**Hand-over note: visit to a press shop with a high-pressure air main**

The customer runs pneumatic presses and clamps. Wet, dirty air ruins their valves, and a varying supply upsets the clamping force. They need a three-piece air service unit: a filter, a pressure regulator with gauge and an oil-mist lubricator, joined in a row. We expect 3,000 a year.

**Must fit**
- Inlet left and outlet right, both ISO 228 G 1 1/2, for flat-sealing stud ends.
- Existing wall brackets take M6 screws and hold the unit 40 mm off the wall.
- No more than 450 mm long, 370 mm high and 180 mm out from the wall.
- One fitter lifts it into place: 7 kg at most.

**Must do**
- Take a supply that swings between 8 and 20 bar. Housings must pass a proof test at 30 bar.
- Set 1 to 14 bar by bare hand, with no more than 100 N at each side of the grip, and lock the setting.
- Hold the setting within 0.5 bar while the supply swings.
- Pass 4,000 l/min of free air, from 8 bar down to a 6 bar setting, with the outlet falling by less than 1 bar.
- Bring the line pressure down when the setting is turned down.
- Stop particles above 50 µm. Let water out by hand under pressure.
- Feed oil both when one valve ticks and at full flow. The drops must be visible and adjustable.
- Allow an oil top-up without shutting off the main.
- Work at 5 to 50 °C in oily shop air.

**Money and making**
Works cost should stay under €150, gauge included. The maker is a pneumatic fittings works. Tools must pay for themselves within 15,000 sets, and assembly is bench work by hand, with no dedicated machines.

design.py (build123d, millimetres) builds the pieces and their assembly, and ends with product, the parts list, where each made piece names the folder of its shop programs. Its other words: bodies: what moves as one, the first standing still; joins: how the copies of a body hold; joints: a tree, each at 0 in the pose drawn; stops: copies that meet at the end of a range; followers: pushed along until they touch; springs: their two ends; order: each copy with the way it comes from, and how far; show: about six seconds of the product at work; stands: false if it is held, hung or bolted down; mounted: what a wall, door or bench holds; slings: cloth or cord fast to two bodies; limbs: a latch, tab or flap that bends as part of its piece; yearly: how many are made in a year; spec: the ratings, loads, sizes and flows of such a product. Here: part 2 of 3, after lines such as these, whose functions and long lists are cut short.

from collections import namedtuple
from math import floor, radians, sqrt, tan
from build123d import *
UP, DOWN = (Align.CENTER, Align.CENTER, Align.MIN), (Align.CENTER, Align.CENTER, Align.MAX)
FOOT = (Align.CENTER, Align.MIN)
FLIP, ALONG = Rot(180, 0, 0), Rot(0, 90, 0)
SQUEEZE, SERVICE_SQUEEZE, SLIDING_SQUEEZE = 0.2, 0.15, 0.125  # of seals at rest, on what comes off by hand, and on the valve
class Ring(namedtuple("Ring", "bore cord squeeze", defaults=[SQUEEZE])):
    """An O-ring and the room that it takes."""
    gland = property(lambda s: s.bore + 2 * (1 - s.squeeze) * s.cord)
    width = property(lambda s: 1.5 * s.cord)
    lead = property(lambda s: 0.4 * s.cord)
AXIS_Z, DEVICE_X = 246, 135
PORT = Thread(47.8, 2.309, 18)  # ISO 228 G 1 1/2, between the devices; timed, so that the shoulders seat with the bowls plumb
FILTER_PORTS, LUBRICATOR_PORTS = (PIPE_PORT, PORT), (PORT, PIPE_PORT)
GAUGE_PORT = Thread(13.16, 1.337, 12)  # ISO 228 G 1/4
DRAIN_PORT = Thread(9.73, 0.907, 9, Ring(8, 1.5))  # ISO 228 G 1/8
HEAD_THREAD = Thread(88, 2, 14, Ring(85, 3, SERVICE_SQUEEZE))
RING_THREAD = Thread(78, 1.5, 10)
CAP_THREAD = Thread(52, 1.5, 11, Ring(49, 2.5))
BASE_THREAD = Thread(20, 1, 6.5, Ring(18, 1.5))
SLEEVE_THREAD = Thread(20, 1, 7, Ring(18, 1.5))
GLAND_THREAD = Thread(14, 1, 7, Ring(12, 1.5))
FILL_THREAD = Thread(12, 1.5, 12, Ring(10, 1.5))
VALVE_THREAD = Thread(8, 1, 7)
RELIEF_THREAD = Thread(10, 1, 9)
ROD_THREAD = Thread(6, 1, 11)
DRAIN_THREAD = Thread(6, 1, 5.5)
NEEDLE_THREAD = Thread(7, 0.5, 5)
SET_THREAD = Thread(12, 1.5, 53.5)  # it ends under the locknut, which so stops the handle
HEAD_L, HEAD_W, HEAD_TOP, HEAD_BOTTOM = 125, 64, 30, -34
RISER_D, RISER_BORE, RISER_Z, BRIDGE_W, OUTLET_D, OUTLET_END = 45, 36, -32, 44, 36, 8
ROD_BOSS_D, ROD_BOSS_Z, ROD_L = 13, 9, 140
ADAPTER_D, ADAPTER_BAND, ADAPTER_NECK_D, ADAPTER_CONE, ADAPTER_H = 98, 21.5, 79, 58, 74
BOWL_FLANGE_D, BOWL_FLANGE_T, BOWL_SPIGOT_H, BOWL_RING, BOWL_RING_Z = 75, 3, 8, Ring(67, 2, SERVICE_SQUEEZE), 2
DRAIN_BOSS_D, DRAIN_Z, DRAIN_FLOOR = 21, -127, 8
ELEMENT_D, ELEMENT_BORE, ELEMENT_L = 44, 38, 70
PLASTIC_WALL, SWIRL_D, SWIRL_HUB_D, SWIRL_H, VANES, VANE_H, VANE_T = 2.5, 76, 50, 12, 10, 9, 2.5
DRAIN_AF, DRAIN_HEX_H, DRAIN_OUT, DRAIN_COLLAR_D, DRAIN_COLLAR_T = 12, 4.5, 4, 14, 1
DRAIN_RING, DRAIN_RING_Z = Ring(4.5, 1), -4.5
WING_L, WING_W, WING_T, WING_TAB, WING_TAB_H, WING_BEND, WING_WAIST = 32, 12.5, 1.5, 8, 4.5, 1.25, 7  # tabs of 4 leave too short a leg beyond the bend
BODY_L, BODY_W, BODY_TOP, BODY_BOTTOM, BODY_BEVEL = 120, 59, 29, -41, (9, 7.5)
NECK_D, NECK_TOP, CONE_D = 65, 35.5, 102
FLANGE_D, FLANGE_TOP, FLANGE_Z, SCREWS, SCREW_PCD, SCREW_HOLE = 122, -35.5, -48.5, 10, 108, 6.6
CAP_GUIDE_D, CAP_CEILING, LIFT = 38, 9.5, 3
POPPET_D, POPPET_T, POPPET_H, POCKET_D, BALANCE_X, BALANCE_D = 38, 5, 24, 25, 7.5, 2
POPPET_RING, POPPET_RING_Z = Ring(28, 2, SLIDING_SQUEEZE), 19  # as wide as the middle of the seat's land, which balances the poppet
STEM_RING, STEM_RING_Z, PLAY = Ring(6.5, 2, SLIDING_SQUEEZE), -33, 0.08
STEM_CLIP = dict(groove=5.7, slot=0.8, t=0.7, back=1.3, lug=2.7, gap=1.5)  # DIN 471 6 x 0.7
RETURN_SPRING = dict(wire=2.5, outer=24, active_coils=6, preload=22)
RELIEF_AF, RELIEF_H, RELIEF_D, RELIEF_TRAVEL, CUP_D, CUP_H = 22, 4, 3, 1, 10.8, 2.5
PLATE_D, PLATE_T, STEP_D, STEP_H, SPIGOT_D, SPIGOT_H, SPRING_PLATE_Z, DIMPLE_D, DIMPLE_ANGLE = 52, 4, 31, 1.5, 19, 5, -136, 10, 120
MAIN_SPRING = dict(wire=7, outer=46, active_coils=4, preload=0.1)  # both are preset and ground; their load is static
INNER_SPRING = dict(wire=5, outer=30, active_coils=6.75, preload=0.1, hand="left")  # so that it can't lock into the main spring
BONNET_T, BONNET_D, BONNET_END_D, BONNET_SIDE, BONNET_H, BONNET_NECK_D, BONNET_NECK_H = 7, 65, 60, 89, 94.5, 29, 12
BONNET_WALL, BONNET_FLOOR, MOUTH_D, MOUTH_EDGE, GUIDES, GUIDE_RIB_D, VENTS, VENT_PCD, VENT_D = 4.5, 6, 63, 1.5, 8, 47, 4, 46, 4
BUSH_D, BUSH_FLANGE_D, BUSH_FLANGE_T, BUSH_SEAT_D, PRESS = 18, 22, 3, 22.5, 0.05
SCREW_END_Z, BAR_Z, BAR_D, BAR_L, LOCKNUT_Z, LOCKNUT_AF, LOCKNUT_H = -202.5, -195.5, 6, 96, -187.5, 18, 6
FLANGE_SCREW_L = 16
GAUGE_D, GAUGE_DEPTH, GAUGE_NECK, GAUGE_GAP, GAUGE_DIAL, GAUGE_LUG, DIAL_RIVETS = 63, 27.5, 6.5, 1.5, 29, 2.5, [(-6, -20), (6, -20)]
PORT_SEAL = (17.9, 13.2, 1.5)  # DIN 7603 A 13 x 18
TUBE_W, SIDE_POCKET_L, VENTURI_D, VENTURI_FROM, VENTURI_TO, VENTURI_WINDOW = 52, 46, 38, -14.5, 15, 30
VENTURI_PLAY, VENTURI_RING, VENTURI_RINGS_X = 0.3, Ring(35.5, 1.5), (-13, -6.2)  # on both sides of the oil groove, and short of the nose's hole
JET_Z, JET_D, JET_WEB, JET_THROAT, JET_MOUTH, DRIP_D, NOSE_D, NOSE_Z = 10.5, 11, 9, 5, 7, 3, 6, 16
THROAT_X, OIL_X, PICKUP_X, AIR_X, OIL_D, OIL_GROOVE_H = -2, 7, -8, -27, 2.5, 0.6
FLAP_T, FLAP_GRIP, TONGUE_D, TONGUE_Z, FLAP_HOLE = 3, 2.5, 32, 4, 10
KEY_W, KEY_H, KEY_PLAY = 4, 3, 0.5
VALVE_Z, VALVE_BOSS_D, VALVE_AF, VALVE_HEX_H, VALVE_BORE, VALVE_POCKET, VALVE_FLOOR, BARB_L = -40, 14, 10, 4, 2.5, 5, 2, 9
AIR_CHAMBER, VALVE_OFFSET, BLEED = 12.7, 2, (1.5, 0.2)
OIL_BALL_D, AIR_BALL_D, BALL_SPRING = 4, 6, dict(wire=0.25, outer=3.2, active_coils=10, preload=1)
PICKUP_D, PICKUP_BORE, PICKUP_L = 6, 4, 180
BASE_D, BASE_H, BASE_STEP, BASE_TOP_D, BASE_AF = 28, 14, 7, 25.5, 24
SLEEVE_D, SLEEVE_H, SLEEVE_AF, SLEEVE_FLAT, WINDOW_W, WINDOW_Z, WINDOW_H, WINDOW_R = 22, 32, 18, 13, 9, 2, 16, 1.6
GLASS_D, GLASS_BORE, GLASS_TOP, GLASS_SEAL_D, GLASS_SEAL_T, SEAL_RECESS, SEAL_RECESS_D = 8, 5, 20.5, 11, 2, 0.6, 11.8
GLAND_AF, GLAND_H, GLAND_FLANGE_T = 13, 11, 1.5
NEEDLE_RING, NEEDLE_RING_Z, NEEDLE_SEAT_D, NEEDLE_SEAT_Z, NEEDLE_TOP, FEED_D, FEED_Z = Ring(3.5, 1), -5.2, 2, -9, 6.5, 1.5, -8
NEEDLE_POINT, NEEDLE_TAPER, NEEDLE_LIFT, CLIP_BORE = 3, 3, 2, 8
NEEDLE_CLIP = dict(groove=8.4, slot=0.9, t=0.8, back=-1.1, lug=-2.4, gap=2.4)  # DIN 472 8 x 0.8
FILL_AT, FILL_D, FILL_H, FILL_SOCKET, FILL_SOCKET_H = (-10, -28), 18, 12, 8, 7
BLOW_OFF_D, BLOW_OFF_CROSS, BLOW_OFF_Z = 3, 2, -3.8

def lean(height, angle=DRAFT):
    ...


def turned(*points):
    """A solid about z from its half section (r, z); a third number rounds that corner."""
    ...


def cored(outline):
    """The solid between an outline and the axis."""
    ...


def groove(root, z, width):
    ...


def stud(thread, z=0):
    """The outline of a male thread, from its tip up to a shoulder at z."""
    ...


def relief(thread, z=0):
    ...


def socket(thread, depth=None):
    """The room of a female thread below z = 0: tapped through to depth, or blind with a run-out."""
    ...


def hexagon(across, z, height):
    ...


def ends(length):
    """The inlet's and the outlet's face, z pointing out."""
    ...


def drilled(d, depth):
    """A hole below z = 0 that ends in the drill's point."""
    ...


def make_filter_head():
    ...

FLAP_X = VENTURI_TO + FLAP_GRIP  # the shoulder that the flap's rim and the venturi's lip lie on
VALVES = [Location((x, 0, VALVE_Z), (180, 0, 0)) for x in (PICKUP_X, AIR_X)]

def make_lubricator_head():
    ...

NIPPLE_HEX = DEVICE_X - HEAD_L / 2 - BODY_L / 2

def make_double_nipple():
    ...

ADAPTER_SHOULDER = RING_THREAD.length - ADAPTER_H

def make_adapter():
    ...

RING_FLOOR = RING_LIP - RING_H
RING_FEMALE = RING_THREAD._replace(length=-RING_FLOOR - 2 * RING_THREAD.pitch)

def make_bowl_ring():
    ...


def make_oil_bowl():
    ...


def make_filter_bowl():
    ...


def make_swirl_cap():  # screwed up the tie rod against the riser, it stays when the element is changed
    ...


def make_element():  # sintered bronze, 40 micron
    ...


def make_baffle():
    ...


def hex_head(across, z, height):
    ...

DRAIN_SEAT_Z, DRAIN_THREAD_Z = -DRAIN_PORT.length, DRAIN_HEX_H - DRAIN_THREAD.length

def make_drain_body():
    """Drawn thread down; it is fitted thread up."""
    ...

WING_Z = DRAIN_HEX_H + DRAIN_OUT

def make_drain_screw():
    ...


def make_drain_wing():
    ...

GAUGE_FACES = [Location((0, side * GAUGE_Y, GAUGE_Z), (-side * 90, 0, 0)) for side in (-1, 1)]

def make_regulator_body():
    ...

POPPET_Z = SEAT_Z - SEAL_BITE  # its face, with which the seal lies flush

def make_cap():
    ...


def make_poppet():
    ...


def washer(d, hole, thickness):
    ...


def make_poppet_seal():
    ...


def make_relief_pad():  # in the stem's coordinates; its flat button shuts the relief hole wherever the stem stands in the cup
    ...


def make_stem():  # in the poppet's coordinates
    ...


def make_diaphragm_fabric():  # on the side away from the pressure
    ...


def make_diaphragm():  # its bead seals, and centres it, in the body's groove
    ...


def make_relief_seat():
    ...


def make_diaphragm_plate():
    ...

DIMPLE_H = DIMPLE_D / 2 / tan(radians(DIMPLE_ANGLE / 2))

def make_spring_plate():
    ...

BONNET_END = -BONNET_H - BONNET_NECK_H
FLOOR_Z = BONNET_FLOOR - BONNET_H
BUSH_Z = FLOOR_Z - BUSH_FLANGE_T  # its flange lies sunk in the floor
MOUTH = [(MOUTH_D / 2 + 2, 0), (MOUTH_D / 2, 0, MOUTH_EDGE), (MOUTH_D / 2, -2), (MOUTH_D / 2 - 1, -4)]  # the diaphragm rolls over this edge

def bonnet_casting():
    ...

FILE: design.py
def make_bonnet():
    with BuildPart() as bonnet:
        add(bonnet_casting())
        add(cored([(MOUTH[0][0], 1), *MOUTH]), mode=Mode.SUBTRACT)
        with Locations((0, 0, FLOOR_Z)):
            Cylinder(BUSH_SEAT_D / 2, BUSH_FLANGE_T, align=DOWN, mode=Mode.SUBTRACT)
        Hole(BUSH_D / 2)
        with PolarLocations(SCREW_PCD / 2, SCREWS):
            Hole(SCREW_HOLE / 2)
        with Locations((0, 0, FLOOR_Z)), PolarLocations(VENT_PCD / 2, VENTS):  # vents between the ribs, half outside the spring plate when it lies on the floor
            Hole(VENT_D / 2, BONNET_FLOOR + 1)
    return bonnet.part


BUSH_L = BUSH_Z - BONNET_END
BUSH_OUTSIDE = [(BUSH_D / 2 - 0.4, -BUSH_L), ((BUSH_D + PRESS) / 2, 1.5 - BUSH_L), ((BUSH_D + PRESS) / 2, 0), (BUSH_FLANGE_D / 2, 0), (BUSH_FLANGE_D / 2, BUSH_FLANGE_T)]


def make_bush():
    with BuildPart() as bush:
        add(cored(BUSH_OUTSIDE))
        add(Location((0, 0, -BUSH_L), (180, 0, 0)) * socket(SET_THREAD, BUSH_L + BUSH_FLANGE_T), mode=Mode.SUBTRACT)
    return bush.part


BAR_HOLE = BAR_D - 0.1
SET_TRAVEL = FLANGE_Z + BONNET_END - LOCKNUT_Z - LOCKNUT_H
SCREW_TIP_D, SCREW_CONE_D = 3.5, 5.5  # between them the point has the cone of the spring plate's dimple
SCREW_TIP_Z = SPRING_PLATE_Z + DIMPLE_H * (1 - SCREW_TIP_D / DIMPLE_D)
SCREW_L = SCREW_TIP_Z - SCREW_END_Z
SCREW_CONE_Z = SCREW_L - DIMPLE_H * (SCREW_CONE_D - SCREW_TIP_D) / DIMPLE_D
SCREW_OUTSIDE = [(SET_THREAD.d / 2 - 0.7, 0), (SET_THREAD.d / 2, 0.7), (SET_THREAD.d / 2, SCREW_CONE_Z - (SET_THREAD.d - SCREW_CONE_D) / 2),
                 (SCREW_CONE_D / 2, SCREW_CONE_Z), (SCREW_TIP_D / 2, SCREW_L)]


def make_adjusting_screw():
    with BuildPart() as screw:
        add(cored(SCREW_OUTSIDE))
        with Locations(Location((0, 0, BAR_Z - SCREW_END_Z), (0, 90, 0))):
            Hole(BAR_HOLE / 2)
    return screw.part


ARM_R, BAND_R = (BAR_HOLE - 0.05) / 2, (BAR_HOLE + 0.03) / 2  # the arms slide through the screw; the band between them is tight
BAR_HALF = [(BAND_R, SET_THREAD.d / 2), (ARM_R, SET_THREAD.d / 2 + 1), (ARM_R, BAR_L / 2 - 0.6), (ARM_R - 0.6, BAR_L / 2)]
BAR_OUTSIDE = [*((r, -z) for r, z in BAR_HALF[::-1]), *BAR_HALF]


def make_crossbar():
    return cored(BAR_OUTSIDE)


def jet():
    """The small venturi's bore."""
    return Pos(-JET_Z, 0) * cored([(JET_MOUTH / 2, VENTURI_FROM), (JET_THROAT / 2, THROAT_X), (JET_MOUTH / 2, VENTURI_TO + FLAP_T)])


def make_venturi():  # along z here, along the pipe when fitted, with -x up
    r = (VENTURI_D - VENTURI_PLAY) / 2
    inside, end_wall = r - 3, VENTURI_TO - PLASTIC_WALL
    with BuildPart() as lip:  # round the tongue; it stops on the head's shoulder, and its key sets the socket under the nose's hole
        with BuildSketch(Plane.YZ.offset(0.3 - TONGUE_Z)):
            with Locations((0, VENTURI_TO)):
                Rectangle(VENTURI_D, FLAP_GRIP, align=FOOT)
            with Locations((0, FLAP_X)):
                Trapezoid(KEY_W, KEY_H, 80, align=FOOT)
        extrude(amount=VENTURI_D)
        add(turned((TONGUE_D / 2 + 0.8, VENTURI_TO), (r - 0.3, VENTURI_TO), (r - 0.4, FLAP_X + KEY_H), (TONGUE_D / 2 + 0.9, FLAP_X + KEY_H)), mode=Mode.INTERSECT)
    with BuildPart() as venturi:
        add(turned((inside, VENTURI_FROM), (r, VENTURI_FROM), (r, VENTURI_TO - 1), (r - 0.3, VENTURI_TO), (VENTURI_WINDOW / 2 + 0.1, VENTURI_TO),
                   (VENTURI_WINDOW / 2, end_wall), (inside - 0.3, end_wall, 0.4)))
        add(lip.part)
        with BuildSketch(Plane((0, 0, end_wall), (1, 0, 0), (0, 0, -1))):  # the small venturi hangs from the top
            with Locations((-JET_Z, 0)):
                Circle(JET_D / 2)
                Rectangle(6.5, JET_WEB, align=(Align.MAX, Align.CENTER))
        extrude(amount=end_wall - VENTURI_FROM, taper=0.6)
        with Locations((-JET_Z, 0, end_wall)):
            Cylinder(JET_D / 2, PLASTIC_WALL, align=UP)
            Cylinder(FLAP_HOLE / 2 - 0.1, PLASTIC_WALL + FLAP_T, align=UP)  # carries the flap
        add([jet(), *(groove(VENTURI_RING.bore, x, VENTURI_RING.width) for x in VENTURI_RINGS_X)], mode=Mode.SUBTRACT)
        with BuildSketch(Plane.YZ.offset(-r)):  # cores out the wall over the small venturi
            with Locations((0, NOSE_D / 2 + 1.5)):
                RectangleRounded(JET_WEB - 2, end_wall - NOSE_D / 2 - 1.5, 1.5, align=FOOT)
        extrude(amount=PLASTIC_WALL, taper=3, mode=Mode.SUBTRACT)
        with Locations(Location((-r, 0, 0), (0, -90, 0))):  # the dome's nose stands in this socket and locks the venturi
            CounterBoreHole(DRIP_D / 2, NOSE_D / 2, r - NOSE_Z + 0.3, r - JET_Z)
    return venturi.part


def make_flap():  # lies as the venturi does, clamped above the tongue, which bends downstream
    with BuildPart() as flap:
        with BuildSketch():
            Circle(VENTURI_D / 2)
            with Locations((-TONGUE_Z, 0)):
                Rectangle(VENTURI_D, VENTURI_D, align=(Align.MIN, Align.CENTER), mode=Mode.SUBTRACT)
            Circle(TONGUE_D / 2)
            with Locations((-JET_Z, 0)):
                Circle(FLAP_HOLE / 2, mode=Mode.SUBTRACT)
        extrude(amount=FLAP_T)
    return flap.part


BARB_R, BARB_END = (PICKUP_BORE + 0.1) / 2, VALVE_HEX_H + BARB_L
BARB = [(BARB_R, VALVE_HEX_H), (BARB_R, BARB_END - 4), (BARB_R + 0.25, BARB_END - 3), (BARB_R - 0.3, BARB_END)]


def make_valve_nipple():  # drawn thread down, fitted thread up
    with BuildPart() as nipple:
        add(cored(stud(VALVE_THREAD)))
        add(relief(VALVE_THREAD), mode=Mode.SUBTRACT)
        add([hex_head(VALVE_AF, 0, VALVE_HEX_H), cored(BARB)])
        with Locations((0, 0, -VALVE_FLOOR)):
            Cylinder(VALVE_POCKET / 2, VALVE_THREAD.length, align=DOWN, mode=Mode.SUBTRACT)
        Hole(VALVE_BORE / 2)
        with Locations((0, 0, -VALVE_THREAD.length)):  # lets air past the shut air ball, until the bowl is under pressure again
            Box(VALVE_THREAD.d, *BLEED, align=(Align.MIN, Align.CENTER, Align.MIN), mode=Mode.SUBTRACT)
    return nipple.part


def make_pickup_tube():
    return washer(PICKUP_D, PICKUP_BORE, PICKUP_L)


GALLERY_H = BASE_THREAD.depth - BASE_THREAD.length
NOSE_RING, SEAL_DEPTH = Ring(NOSE_D, 2.5), SLEEVE_THREAD.depth + SEAL_RECESS
NOSE_R, NOSE_END = (NOSE_D - 0.1) / 2, NOSE_Z - HEAD_TOP
BASE_LOWER = [(NOSE_R - 0.7, NOSE_END), (NOSE_R, NOSE_END + 1.2), (NOSE_R, -BASE_THREAD.length), *stud(BASE_THREAD), (BASE_D / 2, 0)]
BASE_UPPER = [(BASE_D / 2, BASE_STEP, 0.5), (BASE_TOP_D / 2, BASE_STEP), (BASE_TOP_D / 2, BASE_H, 0.5)]


def make_dome_base():
    with BuildPart() as base:
        add(cored([*BASE_LOWER, *BASE_UPPER]))
        add(relief(BASE_THREAD), mode=Mode.SUBTRACT)
        with BuildSketch(Plane.XY.offset(BASE_STEP)):
            Circle(BASE_D)
            RegularPolygon(BASE_AF / 2, 6, major_radius=False, mode=Mode.SUBTRACT)
        extrude(amount=BASE_H, mode=Mode.SUBTRACT)
        with Locations((0, 0, BASE_H)):
            add(socket(SLEEVE_THREAD), mode=Mode.SUBTRACT)
            Hole(SEAL_RECESS_D / 2, SEAL_DEPTH)
        Hole(DRIP_D / 2)
        with Locations((OIL_X, 0)):  # from the lower oil gallery to the upper one
            Hole(OIL_D / 2)
    return base.part


SEAL_GAP = (1 - SQUEEZE) * GLASS_SEAL_T
GLASS_END = SEAL_GAP - SEAL_DEPTH  # glass and sleeve end level, on the lower seal
SLEEVE_OUTSIDE = [(GLASS_SEAL_D / 2, GLASS_END), (GLASS_SEAL_D / 2, -SLEEVE_THREAD.length), *stud(SLEEVE_THREAD), (SLEEVE_D / 2, 0), (SLEEVE_D / 2, SLEEVE_H - 0.3), (SLEEVE_D / 2 - 0.3, SLEEVE_H)]
GALLERY = (GLAND_THREAD.d + 1, GLASS_TOP, 3)


def make_dome_sleeve():
    with BuildPart() as sleeve:
        add(cored(SLEEVE_OUTSIDE))
        add([relief(SLEEVE_THREAD), Pos(0, 0, SLEEVE_H) * socket(GLAND_THREAD, SLEEVE_H - GLASS_TOP)], mode=Mode.SUBTRACT)
        Hole(GLASS_D / 2 + 0.1)
        with Locations((0, 0, GLASS_TOP)):  # the oil's way up one pillar
            Cylinder(GALLERY[0] / 2, GALLERY[2], align=UP, mode=Mode.SUBTRACT)
            with Locations((OIL_X, 0, 0.5)):
                Cylinder(OIL_D / 2, SLEEVE_H, align=DOWN, mode=Mode.SUBTRACT)
        with Locations(*[(0, side * (SLEEVE_AF + SLEEVE_D) / 2, SLEEVE_H) for side in (-1, 1)]):
            Box(SLEEVE_D, SLEEVE_D, SLEEVE_FLAT, align=DOWN, mode=Mode.SUBTRACT)
        with BuildSketch(Plane.XZ):
            with Locations((0, WINDOW_Z)):
                RectangleRounded(WINDOW_W, WINDOW_H, WINDOW_R, align=FOOT)
        extrude(amount=SLEEVE_D, both=True, mode=Mode.SUBTRACT)
    return sleeve.part


def make_sight_glass():
    return washer(GLASS_D, GLASS_BORE, GLASS_TOP - GLASS_END)


def make_glass_seal():
    return washer(GLASS_SEAL_D, GLASS_BORE, GLASS_SEAL_T)


GLAND_FACE = GLASS_TOP + SEAL_GAP - SLEEVE_H  # presses on the upper seal
GLAND_LOWER = [(NEEDLE_SEAT_D / 2 + 0.5, GLAND_FACE - 4), (GLASS_BORE / 2 - 0.2, GLAND_FACE - 2), (GLASS_BORE / 2 - 0.2, GLAND_FACE), (GLASS_SEAL_D / 2, GLAND_FACE),
               (GLASS_SEAL_D / 2, -GLAND_THREAD.length), *stud(GLAND_THREAD), (SLEEVE_D / 2, 0)]
GLAND_UPPER = [(SLEEVE_D / 2, GLAND_FLANGE_T, 0.5), (GLAND_AF / 2 + 0.8, GLAND_FLANGE_T), (GLAND_AF / 2 + 0.8, GLAND_H - 0.6), (GLAND_AF / 2 - 0.2, GLAND_H)]
CLIP_Z = NEEDLE_TOP + NEEDLE_LIFT  # the circlip stops the needle while its O-ring is still in the bore
GLAND_THREADED = NEEDLE_THREAD._replace(length=NEEDLE_THREAD.length + NEEDLE_LIFT + NEEDLE_THREAD.pitch / 2)
GLAND_MOUTH = [(CLIP_BORE / 2 + 0.3, GLAND_H), (CLIP_BORE / 2, GLAND_H - 0.5), (CLIP_BORE / 2, CLIP_Z)]
GLAND_LEAD = [(NEEDLE_THREAD.core / 2, CLIP_Z - GLAND_THREADED.depth), (NEEDLE_RING.gland / 2, CLIP_Z - GLAND_THREADED.depth - 1.5)]


def make_gland():
    with BuildPart() as gland:
        add(cored([*GLAND_LOWER, *GLAND_UPPER]))
        add(relief(GLAND_THREAD), mode=Mode.SUBTRACT)
        with BuildSketch(Plane.XY.offset(GLAND_FLANGE_T)):
            Circle(SLEEVE_D)
            RegularPolygon(GLAND_AF / 2, 6, major_radius=False, mode=Mode.SUBTRACT)
        extrude(amount=GLAND_H, mode=Mode.SUBTRACT)
        add([cored(GLAND_MOUTH), cored([*GLAND_LEAD, (NEEDLE_RING.gland / 2, NEEDLE_SEAT_Z)])], mode=Mode.SUBTRACT)
        with Locations((0, 0, CLIP_Z)):
            add(socket(GLAND_THREADED), mode=Mode.SUBTRACT)
            Cylinder(NEEDLE_CLIP["groove"] / 2, NEEDLE_CLIP["slot"], align=UP, mode=Mode.SUBTRACT)
        Hole(NEEDLE_SEAT_D / 2)
        with Locations(Location((0, 0, FEED_Z), (0, 90, 0))):  # oil comes in here
            Hole(FEED_D / 2)
    return gland.part


NEEDLE_R, NEEDLE_SLOT = NEEDLE_RING.gland / 2 - 0.05, (1.5, 1.5)
NEEDLE_ROOT = NEEDLE_SEAT_D / 2 - 0.01  # the slender point meters the drops; the cone above it shuts the seat
NEEDLE_OUTSIDE = [(NEEDLE_ROOT - lean(NEEDLE_POINT, NEEDLE_TAPER), NEEDLE_SEAT_Z - NEEDLE_POINT), (NEEDLE_ROOT, NEEDLE_SEAT_Z - 0.01),
                  (NEEDLE_SEAT_D / 2 + 0.5, NEEDLE_SEAT_Z + 0.5), (NEEDLE_SEAT_D / 2 + 0.5, FEED_Z + 1), (NEEDLE_R, FEED_Z + 2),
                  (NEEDLE_R, NEEDLE_TOP - NEEDLE_THREAD.length), *stud(NEEDLE_THREAD, NEEDLE_TOP)]
NEEDLE_GROOVE = (NEEDLE_RING.bore, NEEDLE_RING_Z, NEEDLE_RING.width)


def make_needle():  # in the gland's coordinates, shut
    with BuildPart() as needle:
        add(cored(NEEDLE_OUTSIDE))
        add(groove(*NEEDLE_GROOVE), mode=Mode.SUBTRACT)
        with Locations((0, 0, NEEDLE_TOP)):
            Box(2 * NEEDLE_THREAD.d, *NEEDLE_SLOT, align=DOWN, mode=Mode.SUBTRACT)
    return needle.part


BLOW_OFF_DEPTH = FILL_THREAD.length + BLOW_OFF_Z + 0.5
FILL_OUTSIDE = [*stud(FILL_THREAD), (FILL_D / 2, 0), (FILL_D / 2, FILL_H - 0.5), (FILL_D / 2 - 0.5, FILL_H)]


def make_fill_plug():
    with BuildPart() as plug:
        add(cored(FILL_OUTSIDE))
        add([relief(FILL_THREAD), hexagon(FILL_SOCKET, FILL_H - FILL_SOCKET_H, FILL_H), Pos(0, 0, FILL_H) * drilled(FILL_SOCKET, FILL_SOCKET_H + 2)], mode=Mode.SUBTRACT)
        with Locations(Location((0, 0, -FILL_THREAD.length), (180, 0, 0))):  # the bowl blows off here while the thread still holds
            add(drilled(BLOW_OFF_D, BLOW_OFF_DEPTH), mode=Mode.SUBTRACT)
        with Locations(Location((0, 0, BLOW_OFF_Z), (90, 0, 0))):
            Hole(BLOW_OFF_CROSS / 2)
    return plug.part


def seated(ball, hole):
    """From a hole's rim to the centre of the ball that lies on it."""
    return sqrt(ball ** 2 - hole ** 2) / 2


BALL_SPRING_L = AIR_CHAMBER - VALVE_FLOOR - AIR_BALL_D / 2 - seated(AIR_BALL_D, BALL_SPRING["outer"] - 2 * BALL_SPRING["wire"])
RETURN_SPRING_L = NECK_TOP + CAP_CEILING - POPPET_Z - POPPET_T
MAIN_SPRING_L = FLANGE_Z - SPRING_PLATE_Z - 2 * PLATE_T
INNER_SPRING_L = MAIN_SPRING_L - 2 * STEP_H


def coil(spring, length):
    return washer(spring["outer"], spring["outer"] - 2 * spring["wire"], length)


def make_main_spring():
    return coil(MAIN_SPRING, MAIN_SPRING_L)


def make_inner_spring():
    return coil(INNER_SPRING, INNER_SPRING_L)


def make_return_spring():
    return coil(RETURN_SPRING, RETURN_SPRING_L)


def make_ball_spring():
    return coil(BALL_SPRING, BALL_SPRING_L)


# Bought parts
def make_o_ring(ring):
    return Torus((ring.bore + ring.cord) / 2, ring.cord / 2)


def make_circlip(groove, slot, t, back, lug, gap):
    """From its groove's floor the ring stands out by back and its lugs by lug; both are negative in a bore."""
    r = groove / 2
    with BuildPart() as clip:
        with BuildSketch():
            Circle(max(r, r + lug))
            Circle(min(r, r + lug), mode=Mode.SUBTRACT)
            Rectangle(gap + 4, groove, align=(Align.CENTER, Align.MAX), mode=Mode.INTERSECT)
            add(Circle(max(r, r + back), mode=Mode.PRIVATE) - Circle(min(r, r + back), mode=Mode.PRIVATE))
            Rectangle(gap, groove, align=(Align.CENTER, Align.MAX), mode=Mode.SUBTRACT)
            with Locations((0, -sqrt((r + lug / 2) ** 2 - (gap / 2 + 1) ** 2))), GridLocations(gap + 2, 0, 2, 1):
                Circle(0.5, mode=Mode.SUBTRACT)
        extrude(amount=t)
    return clip.part


def make_flange_screw():  # ISO 4762
    with BuildPart() as screw:
        add(cored([(2.4, -FLANGE_SCREW_L), (3, 0.6 - FLANGE_SCREW_L), (3, 0), (5, 0), (5, 5.5), (4.5, 6)]))
        add(hexagon(5, 2.7, 4), mode=Mode.SUBTRACT)
    return screw.part


def make_locknut():  # ISO 8675 M12x1.5
    return hex_head(LOCKNUT_AF, 0, LOCKNUT_H) - Cylinder(SET_THREAD.d / 2, 3 * LOCKNUT_H)


def make_spare_plug():  # DIN 908 G 1/4
    with BuildPart() as plug:
        add(cored([*stud(GAUGE_PORT), (9, 0), (9, 2.5), (8.5, 3)]))
        add([relief(GAUGE_PORT), hexagon(6, -4, 7)], mode=Mode.SUBTRACT)
    return plug.part


def make_gauge_stem():
    with BuildPart() as stem:
        Box(14, 14, GAUGE_NECK, align=UP)
        add(cored(stud(GAUGE_PORT)))
        Cylinder(1.25, GAUGE_PORT.length, align=DOWN, mode=Mode.SUBTRACT)
    return stem.part


def gauge_lugs():
    """On the case's rim, left and right; they lie in notches of the window."""
    with BuildPart() as lugs:
        with BuildSketch(Plane.XY.offset(GAUGE_NECK + GAUGE_DEPTH)):
            with PolarLocations(GAUGE_D / 2 - 0.5, 2):
                Circle(GAUGE_LUG)
            Circle(GAUGE_D / 2 - 0.1, mode=Mode.INTERSECT)
        extrude(amount=-3)
    return lugs.part


def make_gauge_case():
    r, front = GAUGE_D / 2, GAUGE_NECK + GAUGE_DEPTH
    with BuildPart() as case:
        add(cored([(r - 0.5, GAUGE_NECK, 4), (r, front - 1), (r - 1.2, front - 1), (r - 1.2, GAUGE_DIAL)]))
        add(gauge_lugs())
        with Locations(*[(*place, GAUGE_DIAL) for place in DIAL_RIVETS]):
            Hole(1, 3)
    return case.part


def make_gauge_window():
    r, front = GAUGE_D / 2 - 1.2, GAUGE_NECK + GAUGE_DEPTH
    return turned((0, front), (r, front, 0.8), (r, GAUGE_DIAL + 0.5), (r - 1, GAUGE_DIAL + 0.5), (r - 1, front - 1.2), (0, front - 1.2)) - gauge_lugs()


def make_gauge_dial():
    with BuildPart() as dial:
        with BuildSketch(Plane.XY.offset(GAUGE_DIAL)):
            Circle(GAUGE_D / 2 - 1.2)
            for radius, count, sweep, size in ((22, 11, 270, (4, 1.2)), (21, 51, 270, (1.6, 0.3)), (17.3, 15, 260, (3.2, 1.1))):  # bar, and psi inside it
                with PolarLocations(radius, count, 225 - sweep, sweep, endpoint=True):
                    Rectangle(*size, mode=Mode.SUBTRACT)
            with Locations(*DIAL_RIVETS):
                Circle(1, mode=Mode.SUBTRACT)
        extrude(amount=0.5)
    return dial.part


def make_gauge_dial_rivet():
    return cored([(1, -3), (1, 0), (2, 0), (2, 1, 0.6)])


def make_gauge_pointer():
    with BuildPart() as pointer:
        with BuildSketch(Plane.XY.offset(GAUGE_DIAL + 2)):
            Circle(3.6)
            Polygon((-0.3, 24), (-1.3, 0), (-1.3, -4), (-4.3, -9.5), (-2, -11.3), (2, -11.3), (4.3, -9.5), (1.3, -4), (1.3, 0), (0.3, 24), align=None, rotation=135)
        extrude(amount=0.5)
        with Locations((0, 0, GAUGE_DIAL + 0.6)):
            Cylinder(1.3, 2.4, align=UP)
    return pointer.part


# Places
FILTER, REGULATOR, LUBRICATOR = (Pos(x, 0, AXIS_Z) for x in (-DEVICE_X, 0, DEVICE_X))
BOWL_Z = HEAD_BOTTOM - ADAPTER_H
ELEMENT_Z = RISER_Z - PLASTIC_WALL
SLEEVE_Z = HEAD_TOP + BASE_H
GLAND_Z = SLEEVE_Z + SLEEVE_H
OIL_BALL_Z = VALVE_Z + VALVE_FLOOR + seated(OIL_BALL_D, VALVE_BORE)  # its weight shuts it, and the tube stays full
AIR_BALL_Z = VALVE_Z + AIR_CHAMBER - AIR_BALL_D / 2  # open; a rush of air shuts it when the fill plug is loosened
DRAIN = FILTER * Pos(0, 0, BOWL_Z + DRAIN_Z) * FLIP
INLET, OUTLET = (device * face for device, face in zip((FILTER, LUBRICATOR), ends(HEAD_L)))
GAUGE, SPARE = (REGULATOR * face * Pos(0, 0, gap) for face, gap in zip(GAUGE_FACES, (GAUGE_GAP, PORT_SEAL[2])))
POPPET = REGULATOR * Pos(0, 0, POPPET_Z)


def at(device, z, x=0, y=0):
    return device * Pos(x, y, z)


def sealing(thread):
    """From a shoulder to the O-ring behind it."""
    return Pos(0, 0, -thread.ring.width / 2)


if __name__ == "__main__":
    bowls = (FILTER, LUBRICATOR)
    adapter, bowl_ring, nipple, valve_nipple = make_adapter(), make_bowl_ring(), make_double_nipple(), make_valve_nipple()
    flange_screw, glass_seal = make_flange_screw(), make_glass_seal()
    assembly = Compound(children=[
        FILTER * make_filter_head(),  # Filter head-1
        at(FILTER, RISER_Z) * make_swirl_cap(),  # Swirl cap-1
        at(FILTER, ELEMENT_Z) * make_element(),  # Filter element-1
        at(FILTER, ELEMENT_Z - ELEMENT_L) * make_baffle(),  # Baffle-1
        at(FILTER, ROD_BOSS_Z + ROD_THREAD.length) * Cylinder(ROD_THREAD.d / 2, ROD_L, align=DOWN),  # Tie rod-1
        *[at(d, HEAD_BOTTOM) * sealing(HEAD_THREAD) * make_o_ring(HEAD_THREAD.ring) for d in bowls],  # Head O-ring
        *[at(d, HEAD_BOTTOM) * adapter for d in bowls],  # Adapter
        *[at(d, BOWL_Z + BOWL_RING_Z + BOWL_RING.width / 2) * make_o_ring(BOWL_RING) for d in bowls],  # Bowl O-ring
        *[at(d, BOWL_Z - BOWL_FLANGE_T - RING_FLOOR) * bowl_ring for d in bowls],  # Bowl ring
        at(FILTER, BOWL_Z) * make_filter_bowl(),  # Filter bowl-1
        DRAIN * make_drain_body(),  # Drain body-1
        DRAIN * sealing(DRAIN_PORT) * make_o_ring(DRAIN_PORT.ring),  # Drain O-ring-1
        DRAIN * make_drain_screw(),  # Drain screw-1
        at(DRAIN, DRAIN_RING_Z + DRAIN_RING.width / 2) * make_o_ring(DRAIN_RING),  # Drain screw O-ring-1
        at(DRAIN, WING_Z + WING_T) * FLIP * make_drain_wing(),  # Drain wing-1
        *[at(REGULATOR, 0, side * (BODY_L + NIPPLE_HEX) / 2) * ALONG * nipple for side in (-1, 1)],  # Double nipple
        REGULATOR * make_regulator_body(),  # Regulator body-1
        at(REGULATOR, NECK_TOP) * make_cap(),  # Cap-1
        at(REGULATOR, NECK_TOP) * sealing(CAP_THREAD) * make_o_ring(CAP_THREAD.ring),  # Cap O-ring-1
        POPPET * make_poppet(),  # Poppet-1
        POPPET * make_poppet_seal(),  # Poppet seal-1
        at(POPPET, POPPET_RING_Z + POPPET_RING.width / 2) * make_o_ring(POPPET_RING),  # Poppet O-ring-1
        at(POPPET, POPPET_T) * make_return_spring(),  # Return spring-1
        POPPET * make_stem(),  # Stem-1
        POPPET * make_relief_pad(),  # Relief pad-1
        at(POPPET, POPPET_T) * make_circlip(**STEM_CLIP),  # Stem circlip-1
        at(REGULATOR, STEM_RING_Z + STEM_RING.width / 2) * make_o_ring(STEM_RING),  # Stem O-ring-1
        at(REGULATOR, FLANGE_Z) * make_diaphragm(),  # Diaphragm-1
        at(REGULATOR, FLANGE_Z) * make_diaphragm_fabric(),  # Diaphragm fabric-1
        at(REGULATOR, FLANGE_Z) * make_relief_seat(),  # Relief seat-1
        at(REGULATOR, FLANGE_Z) * FLIP * make_diaphragm_plate(),  # Diaphragm plate-1
        at(REGULATOR, SPRING_PLATE_Z + PLATE_T) * make_main_spring(),  # Main spring-1
        at(REGULATOR, SPRING_PLATE_Z + PLATE_T + STEP_H) * make_inner_spring(),  # Inner spring-1
        at(REGULATOR, SPRING_PLATE_Z) * make_spring_plate(),  # Spring plate-1
        at(REGULATOR, FLANGE_Z) * make_bonnet(),  # Bonnet-1
        at(REGULATOR, FLANGE_Z + BUSH_Z) * make_bush(),  # Bush-1
        *[at(REGULATOR, FLANGE_Z - BONNET_T) * p * FLIP * flange_screw for p in PolarLocations(SCREW_PCD / 2, SCREWS)],  # Flange screw
        at(REGULATOR, SCREW_END_Z) * make_adjusting_screw(),  # Adjusting screw-1
        at(REGULATOR, BAR_Z) * ALONG * make_crossbar(),  # Crossbar-1
        at(REGULATOR, LOCKNUT_Z) * make_locknut(),  # Locknut-1
        GAUGE * make_gauge_stem(),  # Gauge stem-1
        GAUGE * make_gauge_case(),  # Gauge case-1
        GAUGE * make_gauge_dial(),  # Gauge dial-1
        *[at(GAUGE, GAUGE_DIAL + 0.5, *place) * make_gauge_dial_rivet() for place in DIAL_RIVETS],  # Gauge dial rivet
        GAUGE * make_gauge_pointer(),  # Gauge pointer-1
        GAUGE * make_gauge_window(),  # Gauge window-1
        REGULATOR * GAUGE_FACES[1] * washer(*PORT_SEAL),  # Sealing ring-1
        SPARE * make_spare_plug(),  # Spare plug-1
        LUBRICATOR * make_lubricator_head(),  # Lubricator head-1
        LUBRICATOR * ALONG * make_venturi(),  # Venturi-1
        *[at(LUBRICATOR, 0, x + VENTURI_RING.width / 2) * ALONG * make_o_ring(VENTURI_RING) for x in VENTURI_RINGS_X],  # Venturi O-ring
        at(LUBRICATOR, 0, VENTURI_TO) * ALONG * make_flap(),  # Flap-1
        *[LUBRICATOR * place * valve_nipple for place in VALVES],  # Valve nipple
        at(LUBRICATOR, OIL_BALL_Z, PICKUP_X) * Sphere(OIL_BALL_D / 2),  # Oil ball-1
        at(LUBRICATOR, AIR_BALL_Z, AIR_X) * Sphere(AIR_BALL_D / 2),  # Air ball-1
        at(LUBRICATOR, VALVE_Z + VALVE_FLOOR, AIR_X) * make_ball_spring(),  # Ball spring-1
        at(LUBRICATOR, VALVE_Z - VALVE_HEX_H - 0.5 - PICKUP_L, PICKUP_X) * make_pickup_tube(),  # Pickup tube-1
        at(LUBRICATOR, BOWL_Z) * make_oil_bowl(),  # Oil bowl-1
        at(LUBRICATOR, HEAD_TOP) * make_dome_base(),  # Dome base-1
        at(LUBRICATOR, HEAD_TOP - BASE_THREAD.length - GALLERY_H / 2) * make_o_ring(NOSE_RING),  # Nose O-ring-1
        *[at(LUBRICATOR, z) * sealing(BASE_THREAD) * make_o_ring(BASE_THREAD.ring) for z in (HEAD_TOP, SLEEVE_Z)],  # Dome O-ring
        at(LUBRICATOR, SLEEVE_Z) * make_dome_sleeve(),  # Dome sleeve-1
        at(LUBRICATOR, SLEEVE_Z + GLASS_END) * make_sight_glass(),  # Sight glass-1
        *[at(LUBRICATOR, SLEEVE_Z + z) * glass_seal for z in (-SEAL_DEPTH, GLASS_TOP)],  # Glass seal
        at(LUBRICATOR, GLAND_Z) * make_gland(),  # Gland-1
        at(LUBRICATOR, GLAND_Z) * sealing(GLAND_THREAD) * make_o_ring(GLAND_THREAD.ring),  # Gland O-ring-1
        at(LUBRICATOR, GLAND_Z) * make_needle(),  # Needle-1
        at(LUBRICATOR, GLAND_Z + NEEDLE_RING_Z + NEEDLE_RING.width / 2) * make_o_ring(NEEDLE_RING),  # Needle O-ring-1
        at(LUBRICATOR, GLAND_Z + CLIP_Z) * make_circlip(**NEEDLE_CLIP),  # Needle circlip-1
        at(LUBRICATOR, HEAD_TOP, *FILL_AT) * make_fill_plug(),  # Fill plug-1
        at(LUBRICATOR, HEAD_TOP, *FILL_AT) * sealing(FILL_THREAD) * make_o_ring(FILL_THREAD.ring),  # Fill O-ring-1
    ])


def point(place):
    return [round(v, 3) for v in place.position]


def listed(thread, male, place=Location(), start=None):
    """A thread that runs down from a shoulder or a face at place."""
    start = (thread.relief if male or thread.ring else 0) if start is None else start
    return {"male": male, "d": thread.d, "pitch": thread.pitch, "from": point(at(place, -start)), "to": point(at(place, -thread.length))}


def head_threads(ports):
    return [listed(HEAD_THREAD, True, Pos(0, 0, HEAD_BOTTOM)), *(listed(port, False, end) for end, port in zip(ends(HEAD_L), ports))]


def made(folder, material, finish, *threads, **words):
    return {"folder": folder, "material": material, "finish": finish, **({"threads": list(threads)} if threads else {}), **words}


def o_ring(ring):
    return {"bought": f"O-ring {ring.bore} x {ring.cord} NBR", "material": "rubber NBR", "finish": "black rubber"}


def gauge(material, finish, grams, **words):
    return {"bought": "Bourdon gauge 63 with window, 0 to 25 bar, rear G1/4", "material": material, "finish": finish, "grams": grams, **words}


def put(*copies, way=None, travel=40):
    return {"put": list(copies), **({"from": way, "travel": travel} if way else {})}


def joint(name, kind, place, span, on="frame", **words):
    return {"name": name, "type": kind, "on": on, "moves": name, "at": point(place), "axis": ABOVE, "range": span, **words}


def circlip(name):
    return {"bought": name + ", stainless", "material": "stainless steel 420", "finish": "stainless steel", "grams": 0.14, "flexible": True}


def fitted(name, ring, way, travel=20):
    """A plug or a spigot gets its O-ring before it goes in."""
    return {"group": name.lower(), "steps": [put(name + "-1"), put(ring, way=way, travel=travel)]}


def spring(copy, lower, upper, place, length):
    return {"copy": copy, "from": [lower, point(place)], "to": [upper, point(at(place, length))]}


ABOVE, BELOW, LEFT, RIGHT, FRONT, BACK = [0, 0, 1], [0, 0, -1], [-1, 0, 0], [1, 0, 0], [0, -1, 0], [0, 1, 0]
CAST_ALU = "aluminium A356"
ALU, BRASS, STEEL, NBR, SILVER = "aluminium A380", "brass C360", "free-cutting steel 11SMnPb30", "rubber NBR", "#b4b3af paint"
SET_TURN, DRAIN_TURN, NEEDLE_TURN = (round(360 * travel / thread.pitch) for travel, thread in ((SET_TRAVEL, SET_THREAD), (DRAIN_OUT, DRAIN_THREAD), (NEEDLE_LIFT, NEEDLE_THREAD)))
SIX_BAR = 2400  # degrees of the handle
OIL_BALL_LIFT = round(VALVE_Z + VALVE_THREAD.depth - OIL_BALL_D / 2 - OIL_BALL_Z, 2)
AIR_BALL_DROP = round(AIR_BALL_Z - VALVE_Z - VALVE_THREAD.length - seated(AIR_BALL_D, VALVE_POCKET), 2)
GAUGE_PARTS = ["Gauge stem-1", "Gauge case-1", "Gauge dial-1", "Gauge dial rivet-1", "Gauge dial rivet-2", "Gauge pointer-1", "Gauge window-1"]

product = {
    "name": "Three-piece compressed-air service unit G 1 1/2",
    "yearly": 3000,
    "pieces": {
        "Filter head": made("filter_head", CAST_ALU, SILVER, *head_threads(FILTER_PORTS)),
        "Lubricator head": made("lubricator_head", CAST_ALU, SILVER, *head_threads(LUBRICATOR_PORTS), listed(BASE_THREAD, False, Pos(0, 0, HEAD_TOP)),
                                listed(FILL_THREAD, False, Pos(*FILL_AT, HEAD_TOP)), *(listed(VALVE_THREAD, False, place) for place in VALVES)),
        "Regulator body": made("regulator_body", CAST_ALU, SILVER, *(listed(PORT, False, end) for end in ends(BODY_L)), listed(CAP_THREAD, False, Pos(0, 0, NECK_TOP))),
        "Bonnet": made("bonnet", ALU, SILVER),
        "Adapter": made("adapter", ALU, SILVER, listed(HEAD_THREAD, False), listed(RING_THREAD, True, Pos(0, 0, ADAPTER_SHOULDER))),
        "Bowl ring": made("bowl_ring", ALU, SILVER, listed(RING_FEMALE, False)),
        "Filter bowl": made("filter_bowl", ALU, SILVER, listed(DRAIN_PORT._replace(length=DRAIN_FLOOR), False, Pos(0, 0, DRAIN_Z) * FLIP)),
        "Oil bowl": made("oil_bowl", ALU, SILVER),
        "Double nipple": made("double_nipple", BRASS, "nickel", *(listed(PORT, True, turn * Pos(0, 0, -NIPPLE_HEX / 2)) for turn in (Location(), FLIP))),
        "Swirl cap": made("swirl_cap", "ABS", "black plastic"),
        "Baffle": made("baffle", "PA6", "black plastic"),
        "Drain body": made("drain_body", BRASS, "brass", listed(DRAIN_PORT, True), listed(DRAIN_THREAD, False, Pos(0, 0, DRAIN_HEX_H))),
        "Drain screw": made("drain_screw", "brass C260", "brass", listed(DRAIN_THREAD._replace(length=WING_Z - DRAIN_THREAD_Z), True, Pos(0, 0, WING_Z), 0), set=True),
        "Drain wing": made("drain_wing", "structural steel S355", "zinc steel"),
        "Cap": made("cap", BRASS, "brass", listed(CAP_THREAD, True)),
        "Poppet": made("poppet", BRASS, "brass"),

        "Poppet seal": made("poppet_seal", NBR, "black rubber"),
        "Stem": made("stem", BRASS, "brass"),
        "Relief pad": made("relief_pad", NBR, "black rubber"),
        "Return spring": made("return_spring", "stainless steel 304", "stainless steel"),
        "Diaphragm": made("diaphragm", NBR, "black rubber"),
        "Diaphragm fabric": made("diaphragm_fabric", "fabric", "white fabric"),
        "Relief seat": made("relief_seat", BRASS, "brass", listed(RELIEF_THREAD, True)),
        "Diaphragm plate": made("diaphragm_plate", STEEL, "zinc steel", listed(RELIEF_THREAD, False, FLIP)),
        "Main spring": made("main_spring", "spring steel", "zinc steel"),
        "Inner spring": made("inner_spring", "spring steel", "zinc steel"),
        "Spring plate": made("spring_plate", STEEL, "zinc steel"),
        "Bush": made("bush", BRASS, "brass", listed(SET_THREAD._replace(length=BUSH_L + BUSH_FLANGE_T), False, Pos(0, 0, BUSH_FLANGE_T))),
        "Adjusting screw": made("adjusting_screw", "steel C45", "zinc steel", listed(SET_THREAD, True, Pos(0, 0, SCREW_L), 0)),
        "Crossbar": made("crossbar", "alloy steel 42CrMo4", "zinc steel"),
        "Venturi": made("venturi", "acetal (POM)", "white plastic"),
        "Flap": made("flap", NBR, "black rubber"),
        "Valve nipple": made("valve_nipple", BRASS, "brass", listed(VALVE_THREAD, True)),
        "Ball spring": made("ball_spring", "stainless steel 304", "stainless steel"),
        "Pickup tube": made("pickup_tube", "TPU", "white plastic"),
        "Dome base": made("dome_base", BRASS, "nickel", listed(BASE_THREAD, True), listed(SLEEVE_THREAD, False, Pos(0, 0, BASE_H))),
        "Dome sleeve": made("dome_sleeve", "aluminium 6061-T6", "black paint", listed(SLEEVE_THREAD, True), listed(GLAND_THREAD, False, Pos(0, 0, SLEEVE_H))),
        "Sight glass": made("sight_glass", "borosilicate glass 3.3", "clear"),
        "Glass seal": made("glass_seal", NBR, "black rubber"),
        "Gland": made("gland", BRASS, "brass", listed(GLAND_THREAD, True), listed(GLAND_THREADED, False, Pos(0, 0, CLIP_Z))),
        "Needle": made("needle", BRASS, "brass", listed(NEEDLE_THREAD, True, Pos(0, 0, NEEDLE_TOP), 0)),
        "Fill plug": made("fill_plug", BRASS, "black paint", listed(FILL_THREAD, True)),
        "Filter element": {"bought": "porous sintered bronze filter element 44 x 38 x 70, 40 micron", "material": "sintered bronze", "finish": "bronze", "grams": 140},
        "Tie rod": {"bought": f"ROD M6x{ROD_L} A2", "material": "stainless steel 304", "finish": "stainless steel"},
        "Flange screw": {"bought": f"ISO4762 M6x{FLANGE_SCREW_L}", "finish": "zinc steel"},
        "Stem circlip": circlip("shaft circlip DIN 471 6 x 0.7"),
        "Needle circlip": circlip("bore circlip DIN 472 8 x 0.8"),
        "Locknut": {"bought": "ISO4035 M12x1.5", "finish": "zinc steel"},  # with the fine pitch it is ISO 8675
        "Oil ball": {"bought": f"BALL {OIL_BALL_D}", "material": "stainless steel 420"},
        "Air ball": {"bought": f"BALL {AIR_BALL_D}", "material": "stainless steel 420"},
        "Spare plug": {"bought": "screw plug DIN908 G1/4, steel, hexagon socket 6", "material": "mild steel S235", "finish": "zinc steel", "grams": 16, "threads": [listed(GAUGE_PORT, True)]},
        "Sealing ring": {"bought": "flat sealing ring DIN 7603 A 13 x 18 x 1.5, copper", "material": "copper", "finish": "copper"},
        "Gauge stem": gauge("brass", "brass", 32, threads=[listed(GAUGE_PORT, True, start=0)]),
        "Gauge case": gauge("mild steel S235", "#2a2a2a paint", 72),
        "Gauge dial": gauge("aluminium", "white paint", 4),
        "Gauge dial rivet": gauge("brass", "brass", 0.1),
        "Gauge pointer": gauge("aluminium", "black paint", 0.4),
        "Gauge window": gauge("acrylic", "clear", 5),
        **{f"{name} O-ring": o_ring(ring) for name, ring in dict(
            Head=HEAD_THREAD.ring, Bowl=BOWL_RING, Drain=DRAIN_PORT.ring, Cap=CAP_THREAD.ring, Poppet=POPPET_RING, Stem=STEM_RING,
            Venturi=VENTURI_RING, Nose=NOSE_RING, Dome=BASE_THREAD.ring, Gland=GLAND_THREAD.ring, Needle=NEEDLE_RING, Fill=FILL_THREAD.ring).items()},
        "Drain screw O-ring": o_ring(DRAIN_RING),
    },
    "bodies": {
        "frame": ["Regulator body-1"],
        "handle": ["Adjusting screw-1", "Crossbar-1"],
        "locknut": ["Locknut-1"],
        "spring plate": ["Spring plate-1"],
        "diaphragm": ["Relief seat-1", "Diaphragm plate-1"],
        "poppet": ["Poppet-1", "Poppet seal-1", "Poppet O-ring-1", "Stem-1", "Relief pad-1", "Stem circlip-1", "Stem O-ring-1"],
        "pointer": ["Gauge pointer-1"],
        "drain": ["Drain screw-1", "Drain screw O-ring-1", "Drain wing-1"],
        "needle": ["Needle-1", "Needle O-ring-1"],
        "oil ball": ["Oil ball-1"],
        "air ball": ["Air ball-1"],
    },
    "joins": [["Crossbar-1", "Adjusting screw-1", "press"], ["Bush-1", "Bonnet-1", "press"],
              ["Pickup tube-1", "Valve nipple-1", "press"], ["Drain screw-1", "Drain wing-1", "stake"],
              ["Poppet seal-1", "Poppet-1", "overmould"], ["Relief pad-1", "Stem-1", "overmould"], ["Diaphragm-1", "Diaphragm fabric-1", "overmould"],
              ["Gauge window-1", "Gauge case-1", "press"], *([f"Gauge dial rivet-{n}", "Gauge case-1", "press"] for n in (1, 2)),
              ["Double nipple-1", "Filter head-1", "glue"], ["Double nipple-1", "Regulator body-1", "glue"],
              ["Double nipple-2", "Regulator body-1", "glue"], ["Double nipple-2", "Lubricator head-1", "glue"],
              ["Tie rod-1", "Filter head-1", "glue"], ["Gauge stem-1", "Regulator body-1", "glue"], ["Drain body-1", "Filter bowl-1", "glue"], ["Relief seat-1", "Diaphragm plate-1", "glue"],
              *([f"Valve nipple-{n}", "Lubricator head-1", "glue"] for n in (1, 2))],
    "joints": [
        # The handle sets 0 to 16 bar, and stops just beyond; backed out further it comes off, and then so does the locknut
        joint("handle", "screw", at(REGULATOR, BAR_Z), [0, SET_TURN], pitch=SET_THREAD.pitch),
        joint("locknut", "screw", at(REGULATOR, LOCKNUT_Z), [0, SET_TURN], on="handle", pitch=SET_THREAD.pitch),
        joint("spring plate", "slide", at(REGULATOR, SPRING_PLATE_Z), [0, SET_TRAVEL]),
        joint("diaphragm", "slide", at(REGULATOR, FLANGE_Z), [-RELIEF_TRAVEL, LIFT], holds_by="load", after={"handle": SIX_BAR}),
        joint("poppet", "slide", at(REGULATOR, POPPET_Z), [0, LIFT]),
        joint("pointer", "hinge", GAUGE, [0, 270], axis=BACK, holds_by="load"),
        joint("drain", "screw", DRAIN, [0, DRAIN_TURN], pitch=DRAIN_THREAD.pitch),
        joint("needle", "screw", at(LUBRICATOR, GLAND_Z), [0, NEEDLE_TURN], pitch=NEEDLE_THREAD.pitch, holds_by=["Needle O-ring-1", "Gland-1"]),
        joint("oil ball", "slide", at(LUBRICATOR, OIL_BALL_Z, PICKUP_X), [0, OIL_BALL_LIFT], holds_by="load"),
        joint("air ball", "slide", at(LUBRICATOR, AIR_BALL_Z, AIR_X), [-AIR_BALL_DROP, 0], holds_by="load"),
    ],
    "followers": [{"joint": "spring plate", "between": ["Spring plate-1", "Adjusting screw-1"], "toward": -1},
                  {"joint": "poppet", "between": ["Stem-1", "Relief seat-1"], "toward": -1}],
    "stops": [{"joint": "handle", "at": SET_TURN, "between": ["Locknut-1", "Bush-1"]},
              {"joint": "locknut", "at": SET_TURN, "between": ["Locknut-1", "Bush-1"]},
              {"joint": "diaphragm", "at": -RELIEF_TRAVEL, "between": ["Diaphragm plate-1", "Bonnet-1"]},
              {"joint": "diaphragm", "at": LIFT, "between": ["Relief seat-1", "Regulator body-1"]},
              {"joint": "drain", "at": 0, "between": ["Drain screw-1", "Drain body-1"]},
              {"joint": "drain", "at": DRAIN_TURN, "between": ["Drain wing-1", "Drain body-1"]},
              {"joint": "needle", "at": 0, "between": ["Needle-1", "Gland-1"]},
              {"joint": "needle", "at": NEEDLE_TURN, "between": ["Needle-1", "Needle circlip-1"]},
              {"joint": "oil ball", "at": 0, "between": ["Oil ball-1", "Valve nipple-1"]},
              {"joint": "air ball", "at": -AIR_BALL_DROP, "between": ["Air ball-1", "Valve nipple-2"]}],
    "slings": [[copy, "frame", "diaphragm"] for copy in ("Diaphragm-1", "Diaphragm fabric-1")],  # clamped at rim and middle; its fold rolls and is never taut
    "limbs": [{"name": "flap", "of": "Flap-1", "box": [[0.5 - TONGUE_Z, -TONGUE_D, -1], [TONGUE_D, TONGUE_D, FLAP_T + 1]],
               "at": point(at(LUBRICATOR, TONGUE_Z - 0.5, VENTURI_TO + FLAP_T)), "axis": FRONT, "range": [0, 80]}],
    "springs": [spring("Main spring-1", "spring plate", "diaphragm", at(REGULATOR, SPRING_PLATE_Z + PLATE_T), MAIN_SPRING_L),
                spring("Inner spring-1", "spring plate", "diaphragm", at(REGULATOR, SPRING_PLATE_Z + PLATE_T + STEP_H), INNER_SPRING_L),
                spring("Return spring-1", "poppet", "frame", at(POPPET, POPPET_T), RETURN_SPRING_L),
                spring("Ball spring-1", "frame", "air ball", at(LUBRICATOR, VALVE_Z + VALVE_FLOOR, AIR_X), BALL_SPRING_L)],
    "order": [  # all O-rings, the bowls' threads, and the adjusting screw's thread and point are greased
        {"group": "drain cock", "steps": [put("Drain body-1"), fitted("Drain screw", "Drain screw O-ring-1", BELOW), put("@drain screw", way=ABOVE, travel=25),
                                          put("Drain wing-1", way=BELOW, travel=10), put("Drain O-ring-1", way=ABOVE, travel=15)]},
        {"group": "filter bowl", "steps": [put("Filter bowl-1"), put("@drain cock", way=BELOW, travel=20), put("Bowl O-ring-1", way=ABOVE, travel=15)]},
        {"group": "filter", "steps": [
            put("Filter head-1"), put("Tie rod-1", way=BELOW, travel=80), put("Swirl cap-1", way=BELOW, travel=110), put("Filter element-1", way=BELOW, travel=110),
            put("Baffle-1", way=BELOW), put("Head O-ring-1", way=BELOW, travel=110), put("Adapter-1", way=BELOW, travel=110),
            put("@filter bowl", way=BELOW), put("Bowl ring-1", way=BELOW, travel=160)]},
        fitted("Dome sleeve", "Dome O-ring-2", BELOW), fitted("Gland", "Gland O-ring-1", BELOW), fitted("Needle", "Needle O-ring-1", BELOW),
        {"group": "dome", "steps": [
            put("Dome base-1"), put("Glass seal-1", way=ABOVE), put("@dome sleeve", way=ABOVE), put("Sight glass-1", way=ABOVE, travel=50), put("Glass seal-2", way=ABOVE),
            put("@gland", way=ABOVE), put("@needle", way=ABOVE), put("Needle circlip-1", way=ABOVE, travel=10), put("Dome O-ring-1", "Nose O-ring-1", way=BELOW, travel=20)]},
        {"group": "venturi", "steps": [put("Venturi-1"), put("Venturi O-ring-2", way=LEFT, travel=25), put("Venturi O-ring-1", way=LEFT, travel=15), put("Flap-1", way=RIGHT, travel=10)]},
        fitted("Fill plug", "Fill O-ring-1", BELOW), fitted("Oil bowl", "Bowl O-ring-2", ABOVE),
        {"group": "lubricator", "steps": [
            put("Lubricator head-1"), put("@venturi", way=LEFT, travel=90), put("@dome", way=ABOVE),
            put("@fill plug", way=ABOVE), put("Oil ball-1", "Air ball-1", way=BELOW), put("Ball spring-1", way=BELOW),
            put("Valve nipple-1", "Valve nipple-2", way=BELOW), put("Pickup tube-1", way=BELOW), put("Head O-ring-2", way=BELOW, travel=200),
            put("Adapter-2", way=BELOW, travel=200), put("@oil bowl", way=BELOW, travel=140), put("Bowl ring-2", way=BELOW, travel=160)]},
        {"group": "stem", "steps": [put("Stem-1"), put("Relief pad-1", way=BELOW, travel=10), put("Stem O-ring-1", way=BELOW, travel=20)]},
        {"group": "poppet", "steps": [put("Poppet-1"), put("Poppet seal-1", way=BELOW, travel=15), put("Poppet O-ring-1", way=ABOVE, travel=15),
                                      put("@stem", way=BELOW, travel=15), put("Stem circlip-1", way=ABOVE, travel=25)]},
        fitted("Cap", "Cap O-ring-1", BELOW, 30),
        {"group": "rubber on fabric", "steps": [put("Diaphragm fabric-1"), put("Diaphragm-1", way=ABOVE, travel=15)]},
        {"group": "diaphragm", "steps": [put("Diaphragm plate-1"), put("@rubber on fabric", way=ABOVE, travel=15), put("Relief seat-1", way=ABOVE, travel=20)]},
        {"group": "bonnet", "steps": [put("Bonnet-1"), put("Bush-1", way=ABOVE, travel=120), put("Spring plate-1", way=ABOVE, travel=100),
                                      put("Main spring-1", "Inner spring-1", way=ABOVE, travel=100)]},
        {"group": "handle", "steps": [put("Adjusting screw-1"), put("Crossbar-1", way=RIGHT, travel=60), put("Locknut-1", way=ABOVE, travel=70)]},
        put("Regulator body-1"), put("@poppet", way=ABOVE, travel=90), put("Return spring-1", way=ABOVE), put("@cap", way=ABOVE),
        put("@diaphragm", way=BELOW), put("@bonnet", way=BELOW), put(*(f"Flange screw-{n + 1}" for n in range(SCREWS)), way=BELOW), put("@handle", way=BELOW),
